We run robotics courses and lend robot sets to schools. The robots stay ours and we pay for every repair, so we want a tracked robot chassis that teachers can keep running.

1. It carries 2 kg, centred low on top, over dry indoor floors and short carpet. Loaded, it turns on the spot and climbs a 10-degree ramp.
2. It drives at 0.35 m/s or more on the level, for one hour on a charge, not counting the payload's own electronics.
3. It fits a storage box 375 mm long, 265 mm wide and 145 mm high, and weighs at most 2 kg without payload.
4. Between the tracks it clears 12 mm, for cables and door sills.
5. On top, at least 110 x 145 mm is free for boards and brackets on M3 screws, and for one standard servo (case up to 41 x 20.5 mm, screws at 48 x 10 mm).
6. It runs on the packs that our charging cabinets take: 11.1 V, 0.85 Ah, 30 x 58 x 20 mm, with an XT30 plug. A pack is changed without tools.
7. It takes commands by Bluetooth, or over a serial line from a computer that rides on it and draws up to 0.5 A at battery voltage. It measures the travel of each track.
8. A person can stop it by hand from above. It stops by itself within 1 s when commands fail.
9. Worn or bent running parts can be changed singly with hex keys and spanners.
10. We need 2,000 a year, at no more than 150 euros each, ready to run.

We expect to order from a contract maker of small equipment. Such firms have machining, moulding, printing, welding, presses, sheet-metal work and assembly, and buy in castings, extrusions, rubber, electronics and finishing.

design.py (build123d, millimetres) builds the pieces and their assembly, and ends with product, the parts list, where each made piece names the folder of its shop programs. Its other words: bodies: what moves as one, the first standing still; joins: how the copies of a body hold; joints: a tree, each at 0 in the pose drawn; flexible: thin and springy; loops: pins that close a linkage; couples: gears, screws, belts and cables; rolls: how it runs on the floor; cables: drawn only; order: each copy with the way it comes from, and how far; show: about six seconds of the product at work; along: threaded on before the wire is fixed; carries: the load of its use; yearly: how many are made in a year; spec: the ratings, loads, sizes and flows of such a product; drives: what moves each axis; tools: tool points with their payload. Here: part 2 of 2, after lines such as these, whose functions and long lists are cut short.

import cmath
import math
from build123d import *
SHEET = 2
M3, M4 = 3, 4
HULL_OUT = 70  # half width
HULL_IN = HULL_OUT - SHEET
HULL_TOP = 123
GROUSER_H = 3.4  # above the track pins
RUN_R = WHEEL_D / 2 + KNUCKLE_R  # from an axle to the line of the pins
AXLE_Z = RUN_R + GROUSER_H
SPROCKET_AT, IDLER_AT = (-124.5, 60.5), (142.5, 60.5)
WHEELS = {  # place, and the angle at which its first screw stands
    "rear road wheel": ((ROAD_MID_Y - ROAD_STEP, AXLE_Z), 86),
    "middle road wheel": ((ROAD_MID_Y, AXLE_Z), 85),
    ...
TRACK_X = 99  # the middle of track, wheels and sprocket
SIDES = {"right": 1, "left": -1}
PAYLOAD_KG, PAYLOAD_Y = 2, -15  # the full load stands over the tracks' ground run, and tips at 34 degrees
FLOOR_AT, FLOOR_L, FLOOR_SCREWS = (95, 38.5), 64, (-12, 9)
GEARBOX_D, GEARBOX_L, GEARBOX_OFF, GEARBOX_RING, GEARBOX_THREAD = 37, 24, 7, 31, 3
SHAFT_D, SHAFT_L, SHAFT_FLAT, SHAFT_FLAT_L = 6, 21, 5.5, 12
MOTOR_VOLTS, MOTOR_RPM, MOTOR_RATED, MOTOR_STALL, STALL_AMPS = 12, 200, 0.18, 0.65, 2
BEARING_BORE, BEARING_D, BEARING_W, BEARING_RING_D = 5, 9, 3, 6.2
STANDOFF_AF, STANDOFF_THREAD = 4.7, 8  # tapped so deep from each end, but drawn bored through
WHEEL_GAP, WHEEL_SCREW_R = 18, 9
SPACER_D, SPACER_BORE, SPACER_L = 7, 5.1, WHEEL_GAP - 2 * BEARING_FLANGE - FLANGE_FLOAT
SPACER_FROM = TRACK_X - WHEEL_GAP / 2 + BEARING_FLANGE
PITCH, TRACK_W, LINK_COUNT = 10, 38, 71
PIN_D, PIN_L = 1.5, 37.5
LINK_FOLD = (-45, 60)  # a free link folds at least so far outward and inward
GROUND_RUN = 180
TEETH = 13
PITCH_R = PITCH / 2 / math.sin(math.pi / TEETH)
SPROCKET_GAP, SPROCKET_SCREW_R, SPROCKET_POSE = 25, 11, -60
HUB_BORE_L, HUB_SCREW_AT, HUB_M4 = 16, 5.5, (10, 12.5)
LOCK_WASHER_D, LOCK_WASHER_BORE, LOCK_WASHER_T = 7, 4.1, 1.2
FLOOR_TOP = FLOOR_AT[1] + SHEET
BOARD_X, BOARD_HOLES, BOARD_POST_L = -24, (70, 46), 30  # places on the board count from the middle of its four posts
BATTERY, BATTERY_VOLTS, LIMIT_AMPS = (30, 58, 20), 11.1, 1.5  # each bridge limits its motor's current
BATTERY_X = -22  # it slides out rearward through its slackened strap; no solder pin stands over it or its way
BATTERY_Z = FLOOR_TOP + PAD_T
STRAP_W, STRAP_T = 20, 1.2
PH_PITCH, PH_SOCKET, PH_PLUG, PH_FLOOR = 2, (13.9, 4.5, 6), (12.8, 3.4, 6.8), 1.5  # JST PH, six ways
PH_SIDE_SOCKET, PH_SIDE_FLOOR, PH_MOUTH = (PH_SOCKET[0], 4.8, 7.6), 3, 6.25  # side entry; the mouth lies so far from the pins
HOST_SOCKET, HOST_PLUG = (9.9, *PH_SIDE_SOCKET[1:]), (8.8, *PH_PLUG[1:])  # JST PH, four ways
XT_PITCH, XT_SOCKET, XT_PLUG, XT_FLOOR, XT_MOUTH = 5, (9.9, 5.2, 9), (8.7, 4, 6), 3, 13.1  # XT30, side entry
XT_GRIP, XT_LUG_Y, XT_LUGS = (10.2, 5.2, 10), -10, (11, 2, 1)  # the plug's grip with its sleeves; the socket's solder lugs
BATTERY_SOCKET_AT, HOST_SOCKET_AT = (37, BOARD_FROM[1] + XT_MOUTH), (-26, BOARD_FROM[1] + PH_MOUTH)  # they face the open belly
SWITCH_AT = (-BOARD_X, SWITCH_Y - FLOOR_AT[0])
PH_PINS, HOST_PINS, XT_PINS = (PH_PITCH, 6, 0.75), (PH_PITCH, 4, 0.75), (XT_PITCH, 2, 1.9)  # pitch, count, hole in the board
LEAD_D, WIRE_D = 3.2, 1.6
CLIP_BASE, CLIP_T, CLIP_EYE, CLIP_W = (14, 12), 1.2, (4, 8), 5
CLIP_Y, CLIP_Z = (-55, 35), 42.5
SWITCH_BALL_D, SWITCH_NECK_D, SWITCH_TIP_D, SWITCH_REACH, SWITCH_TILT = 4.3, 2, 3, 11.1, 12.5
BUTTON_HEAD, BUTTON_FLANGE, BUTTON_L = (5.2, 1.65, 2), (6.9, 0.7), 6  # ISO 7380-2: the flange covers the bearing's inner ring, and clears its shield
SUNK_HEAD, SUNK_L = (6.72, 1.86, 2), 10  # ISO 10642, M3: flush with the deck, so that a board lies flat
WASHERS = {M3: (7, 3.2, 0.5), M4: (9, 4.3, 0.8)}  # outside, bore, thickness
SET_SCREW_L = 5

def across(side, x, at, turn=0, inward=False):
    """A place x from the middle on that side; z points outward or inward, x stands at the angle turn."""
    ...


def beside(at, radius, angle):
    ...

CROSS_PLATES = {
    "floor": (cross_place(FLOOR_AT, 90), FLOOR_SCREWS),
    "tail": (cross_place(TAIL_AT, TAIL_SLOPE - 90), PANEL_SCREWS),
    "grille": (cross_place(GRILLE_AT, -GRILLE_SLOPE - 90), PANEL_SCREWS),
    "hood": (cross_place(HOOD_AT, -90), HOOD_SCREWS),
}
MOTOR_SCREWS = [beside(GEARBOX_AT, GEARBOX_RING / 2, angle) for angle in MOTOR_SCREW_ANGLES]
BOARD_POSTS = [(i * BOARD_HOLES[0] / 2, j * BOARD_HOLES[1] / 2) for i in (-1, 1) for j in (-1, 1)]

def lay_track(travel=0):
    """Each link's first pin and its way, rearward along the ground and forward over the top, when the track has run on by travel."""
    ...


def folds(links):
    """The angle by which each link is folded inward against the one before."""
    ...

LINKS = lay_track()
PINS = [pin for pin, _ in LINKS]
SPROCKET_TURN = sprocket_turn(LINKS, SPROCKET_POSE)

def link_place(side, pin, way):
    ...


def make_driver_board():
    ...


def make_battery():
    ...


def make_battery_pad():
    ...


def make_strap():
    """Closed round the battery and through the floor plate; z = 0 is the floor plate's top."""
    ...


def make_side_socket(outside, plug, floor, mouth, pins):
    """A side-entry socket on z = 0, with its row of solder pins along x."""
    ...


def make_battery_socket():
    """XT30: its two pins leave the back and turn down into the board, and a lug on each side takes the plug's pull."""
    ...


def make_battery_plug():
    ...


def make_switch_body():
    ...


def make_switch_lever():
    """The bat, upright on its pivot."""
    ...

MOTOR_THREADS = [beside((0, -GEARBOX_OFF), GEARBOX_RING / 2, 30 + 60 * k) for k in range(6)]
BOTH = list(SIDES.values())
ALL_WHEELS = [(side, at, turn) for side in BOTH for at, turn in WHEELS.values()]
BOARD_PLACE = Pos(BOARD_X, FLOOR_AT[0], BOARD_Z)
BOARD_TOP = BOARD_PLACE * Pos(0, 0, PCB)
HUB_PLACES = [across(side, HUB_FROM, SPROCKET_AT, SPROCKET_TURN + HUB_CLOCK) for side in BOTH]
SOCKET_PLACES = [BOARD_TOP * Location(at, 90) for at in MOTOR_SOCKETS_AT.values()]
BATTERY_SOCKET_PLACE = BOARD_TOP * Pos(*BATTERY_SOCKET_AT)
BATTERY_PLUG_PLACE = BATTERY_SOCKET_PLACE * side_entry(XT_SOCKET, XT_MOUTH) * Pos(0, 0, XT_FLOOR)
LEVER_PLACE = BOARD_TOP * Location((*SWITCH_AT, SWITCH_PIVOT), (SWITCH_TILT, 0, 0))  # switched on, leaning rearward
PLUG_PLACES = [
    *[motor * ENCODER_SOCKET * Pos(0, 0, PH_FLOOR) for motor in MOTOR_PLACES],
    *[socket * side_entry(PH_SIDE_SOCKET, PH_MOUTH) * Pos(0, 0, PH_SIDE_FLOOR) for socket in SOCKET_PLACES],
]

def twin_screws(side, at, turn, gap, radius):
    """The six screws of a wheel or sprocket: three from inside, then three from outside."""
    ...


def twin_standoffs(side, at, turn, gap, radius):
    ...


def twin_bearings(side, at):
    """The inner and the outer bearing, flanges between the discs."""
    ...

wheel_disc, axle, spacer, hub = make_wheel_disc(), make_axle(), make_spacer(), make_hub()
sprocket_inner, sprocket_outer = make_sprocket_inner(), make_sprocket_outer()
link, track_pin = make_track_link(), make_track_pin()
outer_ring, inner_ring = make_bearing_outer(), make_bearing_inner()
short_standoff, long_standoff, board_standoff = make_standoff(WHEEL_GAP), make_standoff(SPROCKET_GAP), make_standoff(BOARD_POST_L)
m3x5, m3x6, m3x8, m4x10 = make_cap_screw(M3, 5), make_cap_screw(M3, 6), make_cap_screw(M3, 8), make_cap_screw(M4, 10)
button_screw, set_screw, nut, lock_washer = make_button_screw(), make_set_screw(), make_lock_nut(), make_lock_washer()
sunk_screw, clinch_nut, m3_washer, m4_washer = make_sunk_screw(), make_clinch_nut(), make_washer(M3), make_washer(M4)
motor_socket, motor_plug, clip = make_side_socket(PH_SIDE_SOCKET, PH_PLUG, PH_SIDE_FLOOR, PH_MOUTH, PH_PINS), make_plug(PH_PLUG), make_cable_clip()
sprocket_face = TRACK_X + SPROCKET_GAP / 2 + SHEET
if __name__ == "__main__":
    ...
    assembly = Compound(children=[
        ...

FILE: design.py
        *[across(side, HULL_OUT, at) * m3_washer for side in BOTH for at in MOTOR_SCREWS],  # Motor washer
        *[across(side, HULL_OUT + WASHERS[M3][2], at) * m3x5 for side in BOTH for at in MOTOR_SCREWS],  # Motor screw
        *[place * hub for place in HUB_PLACES],  # Sprocket hub
        *[place * Location((0, SHAFT_FLAT - SHAFT_D / 2 + SET_SCREW_L, HUB_SCREW_AT), (-90, 0, 0)) * set_screw for place in HUB_PLACES],  # Set screw
        *[across(side, TRACK_X - SPROCKET_GAP / 2 - SHEET, SPROCKET_AT, SPROCKET_TURN) * sprocket_inner for side in BOTH],  # Inner sprocket disc
        *[across(side, TRACK_X + SPROCKET_GAP / 2, SPROCKET_AT, SPROCKET_TURN) * sprocket_outer for side in BOTH],  # Outer sprocket disc
        *[place * long_standoff for side in BOTH for place in twin_standoffs(side, SPROCKET_AT, SPROCKET_TURN, SPROCKET_GAP, SPROCKET_SCREW_R)],  # Sprocket standoff
        *[place * m3x8 for side in BOTH for place in twin_screws(side, SPROCKET_AT, SPROCKET_TURN, SPROCKET_GAP, SPROCKET_SCREW_R)],  # Sprocket screw
        *[across(side, sprocket_face, SPROCKET_AT) * lock_washer for side in BOTH],  # Lock washer
        *[across(side, sprocket_face + LOCK_WASHER_T, SPROCKET_AT) * m4x10 for side in BOTH],  # Hub screw
        *[across(side, HULL_OUT, at) * axle for side, at, _ in ALL_WHEELS],  # Axle
        *[across(side, HULL_IN, IDLER_AT, inward=True) * m4_washer for side in BOTH],  # Idler washer
        *[across(side, HULL_IN - WASHERS[M4][2] * (at == IDLER_AT), at, inward=True) * m4x10 for side, at, _ in ALL_WHEELS],  # Axle screw
        *[across(side, x, at, turn) * wheel_disc for side, at, turn in ALL_WHEELS for x in (TRACK_X - WHEEL_GAP / 2 - SHEET, TRACK_X + WHEEL_GAP / 2)],  # Wheel disc
        *[place * short_standoff for wheel in ALL_WHEELS for place in twin_standoffs(*wheel, WHEEL_GAP, WHEEL_SCREW_R)],  # Wheel standoff
        *[place * m3x8 for wheel in ALL_WHEELS for place in twin_screws(*wheel, WHEEL_GAP, WHEEL_SCREW_R)],  # Wheel screw
        *[place * outer_ring for side, at, _ in ALL_WHEELS for place in twin_bearings(side, at)],  # Bearing outer ring
        *[place * inner_ring for side, at, _ in ALL_WHEELS for place in twin_bearings(side, at)],  # Bearing inner ring
        *[across(side, SPACER_FROM, at) * spacer for side, at, _ in ALL_WHEELS],  # Bearing spacer
        *[across(side, SPACER_FROM + SPACER_L + BEARING_W, at) * button_screw for side, at, _ in ALL_WHEELS],  # Axle end screw
        *[link_place(side, pin, way) * link for side in BOTH for pin, way in LINKS],  # Track link
        *[across(side, TRACK_X + PIN_L / 2, (pin.real, pin.imag)) * track_pin for side in BOTH for pin in PINS],  # Track pin
        Location((BATTERY_X, FLOOR_AT[0], FLOOR_TOP)) * make_battery_pad(),  # Battery pad-1
        Location((BATTERY_X, FLOOR_AT[0], BATTERY_Z)) * make_battery(),  # Battery-1
        Location((BATTERY_X, FLOOR_AT[0], FLOOR_TOP)) * make_strap(),  # Battery strap-1
        *[BOARD_PLACE * Pos(*at, -BOARD_POST_L) * board_standoff for at in BOARD_POSTS],  # Board standoff
        *[BOARD_PLACE * Location((*at, -BOARD_POST_L - SHEET), (180, 0, 0)) * m3x6 for at in BOARD_POSTS],  # Board screw
        *[BOARD_TOP * Pos(*at) * m3x6 for at in BOARD_POSTS],  # Board screw
        BOARD_PLACE * make_driver_board(),  # Driver board-1
        BOARD_TOP * Pos(*SWITCH_AT) * make_switch_body(),  # Power switch-1
        LEVER_PLACE * make_switch_lever(),  # Switch lever-1
        *[place * motor_socket for place in SOCKET_PLACES],  # Motor socket
        BATTERY_SOCKET_PLACE * make_battery_socket(),  # Battery socket-1
        BOARD_TOP * Pos(*HOST_SOCKET_AT) * make_side_socket(HOST_SOCKET, HOST_PLUG, PH_SIDE_FLOOR, PH_MOUTH, HOST_PINS),  # Host socket-1
        *[place * motor_plug for place in PLUG_PLACES],  # Motor plug
        BATTERY_PLUG_PLACE * make_battery_plug(),  # Battery plug-1
        *[across(1, HULL_IN, (y, CLIP_Z), inward=True) * clip for y in CLIP_Y],  # Cable clip
    ])


# ---------------------------------------------------------------- product

def copies(piece, group=0, each=1):
    """The names of that piece's copies in one group (a side, a wheel), where every group has so many."""
    return [f"{piece}-{group * each + k + 1}" for k in range(each)]


def put(names, way, travel):
    return {"put": names, "from": list(way), "travel": travel}


def thread(d, pitch, start, end):
    return {"male": False, "d": d, "pitch": pitch, "from": list(start), "to": list(end)}


def link_at(track, at):
    """The name of that track's link whose middle lies nearest (y, z)."""
    misses = [abs(pin + way * PITCH / 2 - complex(*at)) for pin, way in LINKS]
    return copies("Track link", track, LINK_COUNT)[misses.index(min(misses))]


def standoff_entry(length, grams):
    ends = [thread(M3, 0.5, (0, 0, z), (0, 0, z + way * STANDOFF_THREAD)) for z, way in ((0, 1), (length, -1))]
    return {"bought": f"hexagon standoff M3 x {length}, female-female, {STANDOFF_AF} across flats, brass", "material": "brass", "finish": "brass", "grams": grams, "threads": ends}


def plate_entry(folder):
    return {"folder": folder, "material": "aluminium 5052-H32", "finish": BLUE}


def with_nuts(plate):
    """The step that presses that cross plate's four nuts in, after anodising."""
    n = CROSS_PLATE_NAMES.index(plate)
    presses = [put(copies("Clinch nut", k * len(CROSS_PLATES) + n, 2), (-side, 0, 0), 5) for k, side in enumerate(BOTH)]
    return {"group": f"{plate.lower()} with nuts", "steps": [{"put": [f"{plate}-1"]}, *presses]}


def on_frame(place, point, way):
    """A cable's point and direction, given on a placed piece."""
    at = (place * Pos(*point)).position
    return ["frame", list(at), list((place * Pos(*point) * Pos(*way)).position - at)]


BLUE, BLACK = "#0f47b5 anodised aluminium", "#1b1c1c anodised aluminium"
MOTOR = f"gear motor JGB37-520, 37 mm, {MOTOR_VOLTS} V, {MOTOR_RPM} rpm, {MOTOR_RATED} N m, Hall encoder"
BEARING = "flanged ball bearing MF95ZZ, 5 x 9 x 3"
SWITCH = "miniature toggle switch SPDT, on-on, plain bush, board pins, 5 A 28 V DC"
CROSS_PLATE_NAMES = ["Floor plate", "Tail plate", "Grille", "Hood"]
WHEEL_NAMES = [f"{side} {wheel}" for side in SIDES for wheel in WHEELS]
SPROCKET_NAMES = [f"{side} sprocket" for side in SIDES]
BOARD_SOCKETS = ["Battery socket-1", "Host socket-1", *copies("Motor socket", 0, len(SIDES))]
ROAD_WHEELS = [wheel for wheel, (at, _) in WHEELS.items() if at[1] == AXLE_Z]
TRAVEL_A_TURN = TEETH * PITCH
WHEEL_RATIO = math.degrees(1 / RUN_R)  # degrees for each mm of track
MESH_ANGLE = 245  # where the track runs onto the sprocket
CLOSING_LINKS = (30, 55)  # their hinges take up what closes the chain
ABOVE, BELOW, BEHIND = (0, 0, 1), (0, 0, -1), (0, -1, 0)

bodies, joints, joins, order = {"frame": ["Floor plate-1"]}, [], [], []
for k, (name, (side, at, _)) in enumerate(zip(WHEEL_NAMES, ALL_WHEELS)):
    bodies[name] = copies("Wheel disc", k, 2) + copies("Wheel standoff", k, 3) + copies("Wheel screw", k, 6) + copies("Bearing outer ring", k, 2)
    joints.append({"name": name, "type": "hinge", "on": "frame", "moves": name, "at": [side * TRACK_X, *at], "axis": [-1, 0, 0]})
    joins += [[ring, disc, "glue"] for ring, disc in zip(copies("Bearing outer ring", k, 2), copies("Wheel disc", k, 2))]  # retaining compound
for k, (name, side) in enumerate(zip(SPROCKET_NAMES, BOTH)):
    singles = ("Motor shaft", "Sprocket hub", "Set screw", "Inner sprocket disc", "Outer sprocket disc", "Lock washer", "Hub screw")
    bodies[name] = [f"{piece}-{k + 1}" for piece in singles] + copies("Sprocket standoff", k, 3) + copies("Sprocket screw", k, 6)
    joints.append({"name": name, "type": "hinge", "on": "frame", "moves": name, "at": [side * TRACK_X, *SPROCKET_AT], "axis": [-1, 0, 0]})
loops, couples = [], []
# A track is a closed chain that runs round without end, both ways
for k, (word, side) in enumerate(SIDES.items()):
    chain = [f"{word} link {n + 1}" for n in range(LINK_COUNT)]
    for name, link_name, pin_name in zip(chain, copies("Track link", k, LINK_COUNT), copies("Track pin", k, LINK_COUNT)):
        bodies[name] = [link_name, pin_name]
        joins.append([pin_name, link_name, "press"])
    hinges = [[side * TRACK_X, pin.real, pin.imag] for pin in PINS]
    joints.append({"name": f"{word} track", "type": "slide", "on": "frame", "moves": chain[0], "at": hinges[0], "axis": [0, -1, 0], "range": [0, GROUND_RUN]})
    for before, name, at, fold in zip(chain, chain[1:], hinges[1:], folds(LINKS)):
        joints.append({"name": name, "type": "hinge", "on": before, "moves": name, "at": at, "axis": [-1, 0, 0], "range": [limit - fold for limit in LINK_FOLD], "limp": True})
    loops.append({"between": [chain[-1], chain[0]], "at": hinges[0], "axis": [-1, 0, 0]})
    meshing = link_at(k, beside(SPROCKET_AT, PITCH_R, MESH_ANGLE))
    couples.append({"follows": f"{word} track", "drive": f"{word} sprocket", "ratio": TRAVEL_A_TURN / 360, "between": [meshing, f"Outer sprocket disc-{k + 1}"]})
    for wheel in ROAD_WHEELS:
        name, (at, _) = f"{word} {wheel}", WHEELS[wheel]
        pair = [copies("Wheel disc", WHEEL_NAMES.index(name), 2)[1], link_at(k, (at[0], GROUSER_H))]
        couples.append({"follows": name, "drive": f"{word} track", "ratio": WHEEL_RATIO, "friction": True, "between": pair})
bodies["switch lever"] = ["Switch lever-1"]
joints.append({
    "name": "power", "type": "hinge", "on": "frame", "moves": "switch lever", "at": list(LEVER_PLACE.position), "axis": [1, 0, 0],
    "range": [-2 * SWITCH_TILT, 0], "holds_by": ["Power switch-1", "Switch lever-1"],
})
joins += [[nut_name, f"{plate}-1", "press"] for n, plate in enumerate(CROSS_PLATE_NAMES * len(BOTH)) for nut_name in copies("Clinch nut", n, 2)]
joins += [[piece, "Driver board-1", "solder"] for piece in ("Power switch-1", *BOARD_SOCKETS)]
joins += [[plug, socket, "press"] for plug, socket in zip(copies("Motor plug", 0, 4), copies("Encoder", 0, 2) + copies("Motor socket", 0, 2))]
joins += [["Battery plug-1", "Battery socket-1", "press"], ["Battery pad-1", "Floor plate-1", "glue"]]
joins += [["Battery strap-1", piece, "tie"] for piece in ("Battery-1", "Floor plate-1")]  # its hooks close under the floor plate and open again
joins += [[clip_name, "Right side plate-1", "glue"] for clip_name in copies("Cable clip", 0, len(CLIP_Y))]

# Every screw without a lock nut or lock washer goes in with medium threadlocker.
# Floor plate with the electrics
order += [
    *with_nuts("Floor plate")["steps"],
    put(["Battery pad-1"], ABOVE, 15),
    {"put": ["Battery strap-1"], "in_place": "tied"},
    put(copies("Board standoff", 0, 4), ABOVE, 30),
    put(copies("Board screw", 0, 4), BELOW, 15),
    {"group": "board", "steps": [{"put": ["Driver board-1"]}, put(["Power switch-1", "Switch lever-1"], ABOVE, 10), put(BOARD_SOCKETS, ABOVE, 10)]},
    put(["@board"], ABOVE, 20),
    put(copies("Board screw", 1, 4), ABOVE, 20),
    put(copies("Motor plug", 1, 2), (1, 0, 0), 15),
]
# Side plates with their motors and axles: a spanner holds each axle's foot while its screw is tightened to 1.5 N m
for k, (word, side) in enumerate(SIDES.items()):
    out, inward = (side, 0, 0), (-side, 0, 0)
    order += [
        {"group": f"{word} motor", "steps": [{"put": [f"{piece}-{k + 1}" for piece in ("Gear motor", "Motor end cap", "Encoder", "Motor shaft")]}, put(copies("Motor plug", k), (0, 1, 0), 10)]},
        {"group": f"{word} side", "steps": [
            {"put": [f"{word.capitalize()} side plate-1"]},
            put([f"@{word} motor"], inward, 30),
            put(copies("Motor washer", k, len(MOTOR_SCREWS)), out, 10),
            put(copies("Motor screw", k, len(MOTOR_SCREWS)), out, 25),
            put(copies("Idler washer", k), inward, 10),
            put(copies("Axle screw", k, len(WHEELS)), inward, 20),
            put(copies("Axle", k, len(WHEELS)), out, 20),
            *([put(copies("Cable clip", 0, len(CLIP_Y)), inward, 15)] if side > 0 else []),
        ]},
        put([f"@{word} side"], out, 80),
        put(copies("Hull screw", k * len(CROSS_PLATES), 2), out, 15),
    ]
# Tail plate, grille, hood and deck
for n, (plate, way) in enumerate(zip(CROSS_PLATE_NAMES[1:], ((0, -1, 1), (0, 1, 1), ABOVE)), 1):
    order += [with_nuts(plate), put([f"@{plate.lower()} with nuts"], way, 15)]
    order += [put(copies("Hull screw", k * len(CROSS_PLATES) + n, 2), (side, 0, 0), 15) for k, side in enumerate(BOTH)]
order += [put(["Deck-1"], ABOVE, 10), put(copies("Deck screw", 0, 4), ABOVE, 15), put(copies("Deck nut", 0, 4), BELOW, 8)]
# Wheels are built on their axles, which centre the spacers. The inner bearing's retaining compound has cured before; the outer one's cures in place
for k, (name, (side, _, _)) in enumerate(zip(WHEEL_NAMES, ALL_WHEELS)):
    out, inward = (side, 0, 0), (-side, 0, 0)
    discs, bearings = copies("Wheel disc", k, 2), list(zip(copies("Bearing outer ring", k, 2), copies("Bearing inner ring", k, 2)))
    order += [
        {"group": f"{name} half", "steps": [
            {"put": [discs[0]]},
            put(list(bearings[0]), out, 6),
            put(copies("Wheel screw", 2 * k, 3), inward, 12),
            put(copies("Wheel standoff", k, 3), out, 12),
        ]},
        put([f"@{name} half"], out, 30),
        put(copies("Bearing spacer", k), out, 25),
        put(list(bearings[1]), out, 6),
        put(copies("Axle end screw", k), out, 12),
        put([discs[1]], out, 8),
        put(copies("Wheel screw", 2 * k + 1, 3), out, 12),
    ]
# Sprockets and tracks: a track is pinned on the bench, closed by its last pin and set at the idler; here it is laid link by link
for k, (name, side) in enumerate(zip(SPROCKET_NAMES, BOTH)):
    out, inward = (side, 0, 0), (-side, 0, 0)
    order += [
        put(copies("Sprocket hub", k), out, 20),
        put(copies("Set screw", k), on_frame(HUB_PLACES[k], (0, 0, 0), (0, 1, 0))[2], 8),
        {"group": name, "steps": [
            {"put": copies("Inner sprocket disc", k)},
            put(copies("Sprocket screw", 2 * k, 3), inward, 12),
            put(copies("Sprocket standoff", k, 3), out, 12),
            put(copies("Outer sprocket disc", k), out, 6),
            put(copies("Sprocket screw", 2 * k + 1, 3), out, 12),
        ]},
        put([f"@{name}"], out, 35),
        put(copies("Lock washer", k), out, 6),
        put(copies("Hub screw", k), out, 15),
        *[put([link_name], (0, -way.imag, way.real), 10) for link_name, (_, way) in zip(copies("Track link", k, LINK_COUNT), LINKS)],
        put(copies("Track pin", k, LINK_COUNT), out, 40),
    ]
# The battery goes into the finished robot as after every charge: up through the open belly, forward into its strap, and plugged in
order += [{"put": ["Battery-1"], "path": [[0, -FLOOR_L - 5, 0], [0, 0, -FLOOR_TOP]]}, put(["Battery plug-1"], BEHIND, 20)]


def driven(travel):
    move = {"sprocket": 360 * travel / TRAVEL_A_TURN}
    move |= {wheel: WHEEL_RATIO * travel for wheel in WHEELS if wheel not in ROAD_WHEELS}
    move |= {f"link {n}": now - drawn for n, (now, drawn) in enumerate(zip(folds(lay_track(travel)), folds(LINKS)), 2) if n not in CLOSING_LINKS}
    return {"roll": travel} | {f"{word} {joint}": round(value, 3) for word in SIDES for joint, value in move.items()}


def motor_lead(k):
    """Six cores from a motor's plug, through the clips on the right side plate, to its plug on the board."""
    x, z = HULL_IN - CLIP_T - CLIP_EYE[0] / 2, CLIP_Z + (0.5 - k) * (LEAD_D + 0.4)
    start, end = (on_frame(PLUG_PLACES[n], (0, 0, PH_PLUG[2]), ABOVE) for n in (k, k + 2))
    (motor_x, motor_y, _), (_, plug_y, plug_z), bend = start[1], end[1], 12
    way = [
        ((motor_x + bend, motor_y + bend + 4 * k, z + 8), (1, 0, -0.8)),
        ((x - bend - 6, motor_y + bend + 4 * k, z), (1, 0, 0)),
        *[((x, y, z), (0, 1, 0)) for y in (CLIP_Y[0] - 2 * CLIP_W, CLIP_Y[0] + CLIP_W, CLIP_Y[1] - CLIP_W, CLIP_Y[1] + CLIP_W)],
        *[((x - 3.5, y, z + 2), (0, 1, 0)) for y in (FLOOR_AT[0] - FLOOR_L / 2 - 3, plug_y - bend - 4)],
        ((x - 3.5, plug_y, z + 2 + bend + 4), ABOVE),
        ((x - 3.5 - bend, plug_y, plug_z), (-1, 0, 0)),
        (end[1], (-1, 0, 0)),
    ]
    return {"d": LEAD_D, "finish": "black plastic", "through": [start, *[["frame", list(at), list(heading_there)] for at, heading_there in way]]}


def battery_wire(pole, finish):
    """From the battery's rear end in a loop, which leaves slack for pulling the plug, forward into that plug."""
    plug = Vector(on_frame(BATTERY_PLUG_PLACE, (pole * XT_PITCH / 2, 0, XT_PLUG[2] + XT_GRIP[2]), ABOVE)[1])
    start = Vector(BATTERY_X - pole * XT_PITCH / 2, FLOOR_AT[0] - BATTERY[1] / 2, BATTERY_Z + BATTERY[2] / 2)
    turn = Vector(start.X, plug.Y, start.Z)
    span = plug - turn
    way = [(start, BEHIND), (turn, BEHIND), (turn + span / 2 + Vector(BEHIND) * span.length / 2, span.normalized()), (plug, (0, 1, 0))]
    return {"d": WIRE_D, "finish": finish, "through": [["frame", list(at), list(heading_there)] for at, heading_there in way]}


product = {
    "name": "Tracked robot chassis",
    "yearly": 2000,
    "pieces": {
        "Right side plate": plate_entry("side_plate_right"),
        "Left side plate": plate_entry("side_plate_left"),
        "Deck": plate_entry("deck"),
        "Floor plate": plate_entry("floor_plate"),
        "Tail plate": plate_entry("tail_plate"),
        "Grille": plate_entry("grille"),
        "Hood": plate_entry("hood"),
        "Wheel disc": {"folder": "wheel_disc", "material": "aluminium 5052-H32", "finish": BLACK},
        "Inner sprocket disc": {"folder": "sprocket_inner", "material": "aluminium 5052-H32", "finish": BLACK},
        "Outer sprocket disc": {"folder": "sprocket_outer", "material": "aluminium 5052-H32", "finish": BLACK},
        "Sprocket hub": {"folder": "hub", "material": "aluminium 6061-T6", "finish": "aluminium"},
        "Axle": {"folder": "axle", "material": "stainless steel 303", "finish": "stainless steel"},
        "Bearing spacer": {"folder": "spacer", "material": "aluminium 6061-T6", "finish": "aluminium"},
        "Track link": {"folder": "track_link", "material": "PA6", "finish": "#161718 plastic"},
        "Track pin": {"folder": "track_pin", "material": "stainless steel 304", "finish": "stainless steel"},
        "Driver board": {"folder": "driver_board", "material": "FR4", "finish": "green plastic"},
        "Battery pad": {"folder": "battery_pad", "material": "foam", "finish": "black foam"},
        "Gear motor": {"bought": MOTOR, "material": "steel", "finish": "zinc steel", "grams": 145, "threads": [thread(M3, 0.5, (*at, 0), (*at, -GEARBOX_THREAD)) for at in MOTOR_THREADS]},
        "Motor end cap": {"bought": MOTOR, "material": "PA6", "finish": "black plastic", "grams": 14},
        "Encoder": {"bought": MOTOR, "material": "FR4", "finish": "white plastic", "grams": 6},
        "Motor shaft": {"bought": MOTOR, "material": "steel", "finish": "steel", "grams": 7},
        "Bearing outer ring": {"bought": BEARING, "material": "steel", "finish": "steel", "grams": 0.5},
        "Bearing inner ring": {"bought": BEARING, "material": "steel", "finish": "steel", "grams": 0.2},
        "Wheel standoff": standoff_entry(WHEEL_GAP, 2.0),
        "Sprocket standoff": standoff_entry(SPROCKET_GAP, 2.9),
        "Board standoff": standoff_entry(BOARD_POST_L, 3.5),
        **{name: {"bought": size, "finish": "stainless steel"} for name, size in {
            "Hull screw": "ISO4762 M3x6", "Board screw": "ISO4762 M3x6", "Motor screw": "ISO4762 M3x5", "Wheel screw": "ISO4762 M3x8",
            "Sprocket screw": "ISO4762 M3x8", "Axle screw": "ISO4762 M4x10", "Hub screw": "ISO4762 M4x10",
            "Set screw": "ISO4026 M4x5", "Deck nut": "ISO10511 M3", "Clinch nut": "CLINCH M3",
            "Motor washer": "ISO7089 M3", "Idler washer": "ISO7089 M4",
        }.items()},
        "Axle end screw": {
            "bought": f"flanged button head screw M3 x {BUTTON_L}, flange {BUTTON_FLANGE[0]}, ISO 7380-2", "material": "stainless steel", "finish": "stainless steel", "grams": 0.6,
            "threads": [thread(M3, 0.5, (0, 0, 0), (0, 0, -BUTTON_L)) | {"male": True}],
        },
        "Deck screw": {
            "bought": f"countersunk screw M3 x {SUNK_L}, hexagon socket, ISO 10642", "material": "stainless steel", "finish": "stainless steel", "grams": 0.7,
            "threads": [thread(M3, 0.5, (0, 0, -SUNK_HEAD[1]), (0, 0, -SUNK_L)) | {"male": True}],
        },
        "Lock washer": {"bought": "spring lock washer M4, DIN 7980, square section, 4.1 x 7 x 1.2", "material": "zinc steel", "finish": "zinc steel", "grams": 0.19},
        "Battery": {"bought": "lithium polymer battery 3S, 11.1 V, 0.85 Ah, with protection and balance board, thermistor and two leads", "material": "lithium polymer", "finish": "dark grey plastic", "grams": 70},
        "Battery strap": {"bought": f"non-slip hook-and-loop battery strap {STRAP_W} x 150", "material": "fabric", "finish": "black fabric", "grams": 2, "flexible": True},
        "Power switch": {"bought": SWITCH, "material": "brass", "finish": "nickel", "grams": 3},
        "Switch lever": {"bought": SWITCH, "material": "brass", "finish": "chrome", "grams": 0.9},
        "Motor socket": {"bought": "board socket JST S6B-PH-K, side entry, 6 ways, 2 A", "material": "PA6", "finish": "white plastic", "grams": 0.4},
        "Host socket": {"bought": "board socket JST S4B-PH-K, side entry, 4 ways, 2 A", "material": "PA6", "finish": "white plastic", "grams": 0.3},
        "Battery socket": {"bought": "board socket XT30PW-M, side entry, 2 ways, 15 A", "material": "PA6", "finish": "yellow plastic", "grams": 1},
        "Motor plug": {"bought": "plug JST PHR-6, 6 ways, 2 A", "material": "PA6", "finish": "white plastic", "grams": 0.3},
        "Battery plug": {"bought": "plug XT30U-F, 2 ways, 15 A", "material": "PA6", "finish": "yellow plastic", "grams": 1},
        "Cable clip": {"bought": f"self-adhesive nylon cable clip {CLIP_BASE[0]} x {CLIP_BASE[1]}", "material": "PA6", "finish": "black plastic", "grams": 0.6},
    },
    "bodies": bodies,
    "joins": joins,
    "joints": joints,
    "loops": loops,
    "couples": couples,
    "drives": [  # speed at the battery's voltage, peak at the bridges' current limit
        {
            "joint": name, "by": [f"Gear motor-{k}", f"Motor shaft-{k}"], "rated": MOTOR_RATED, "peak": MOTOR_STALL * LIMIT_AMPS / STALL_AMPS,
            "speed": 6 * MOTOR_RPM * BATTERY_VOLTS / MOTOR_VOLTS, "brake": False,
        }
        for k, name in enumerate(SPROCKET_NAMES, 1)
    ],
    "tools": [{"on": "Deck-1", "at": [0, PAYLOAD_Y, HULL_TOP + SHEET], "payload_kg": PAYLOAD_KG}],
    # Rails: VBAT, 11.1 V from the battery; 0.7 A on the level, 1.3 A at rated torque, 3 A with both motors stalled, and up to 0.65 A for the payload:
    #        red and black wire (0.75 mm2), J1 (15 A), resettable fuse F1 (holds 2.6 A), switch SW1 (5 A).
    #        +3V3, 40 mA, from regulator U3: controller U1, Bluetooth receiver U5 and both encoders.
    # Right motor: bridge U2 (3.6 A, limited to 1.5 A by R4), resettable fuse F2 (holds 0.65 A, trips at 1.3), J2 pins 1 and 6 (2 A), first lead.
    #        Its encoder: J2 pins 2 to 5, same lead, to U1.
    # Left motor: bridge U4 (limited by R5), F3, J3 pins 1 and 6, second lead. Its encoder: J3 pins 2 to 5, same lead, to U1.
    # Commands come by radio through U5, or from a computer on the deck through J4: serial lines, ground, and VBAT behind F4 for it and its servo's regulator.
    #        The payload brings its own lead, which goes up between hood and deck.
    # U1 ramps starts and stops at 2 m/s2, and cuts a motor whose encoder stands for 0.5 s, and both when commands fail for as long.
    # There is no brake or fan: the bridges short the motors to stop. SW1, whose lever stands out of the hood, is the stop switch and cuts both drives.
    # The battery is charged out of the robot: its plug and then the pack are drawn rearward into the open belly.
    "cables": [motor_lead(0), motor_lead(1), battery_wire(1, "red plastic"), battery_wire(-1, "black plastic")],
    "order": order,
    "rolls": {"along": [0, 1, 0], "wheels": []},
    "show": [{"move": driven(travel), "seconds": 0.035, "steady": True} for travel in [*range(2, GROUND_RUN, 2), *range(GROUND_RUN, -1, -2)]],
    "carries": [{"on": ["Deck-1"], "newtons": 20}],
    "spec": {"grams": 1640, "volts": BATTERY_VOLTS, "watts": 8, "run_hours": 1},
}
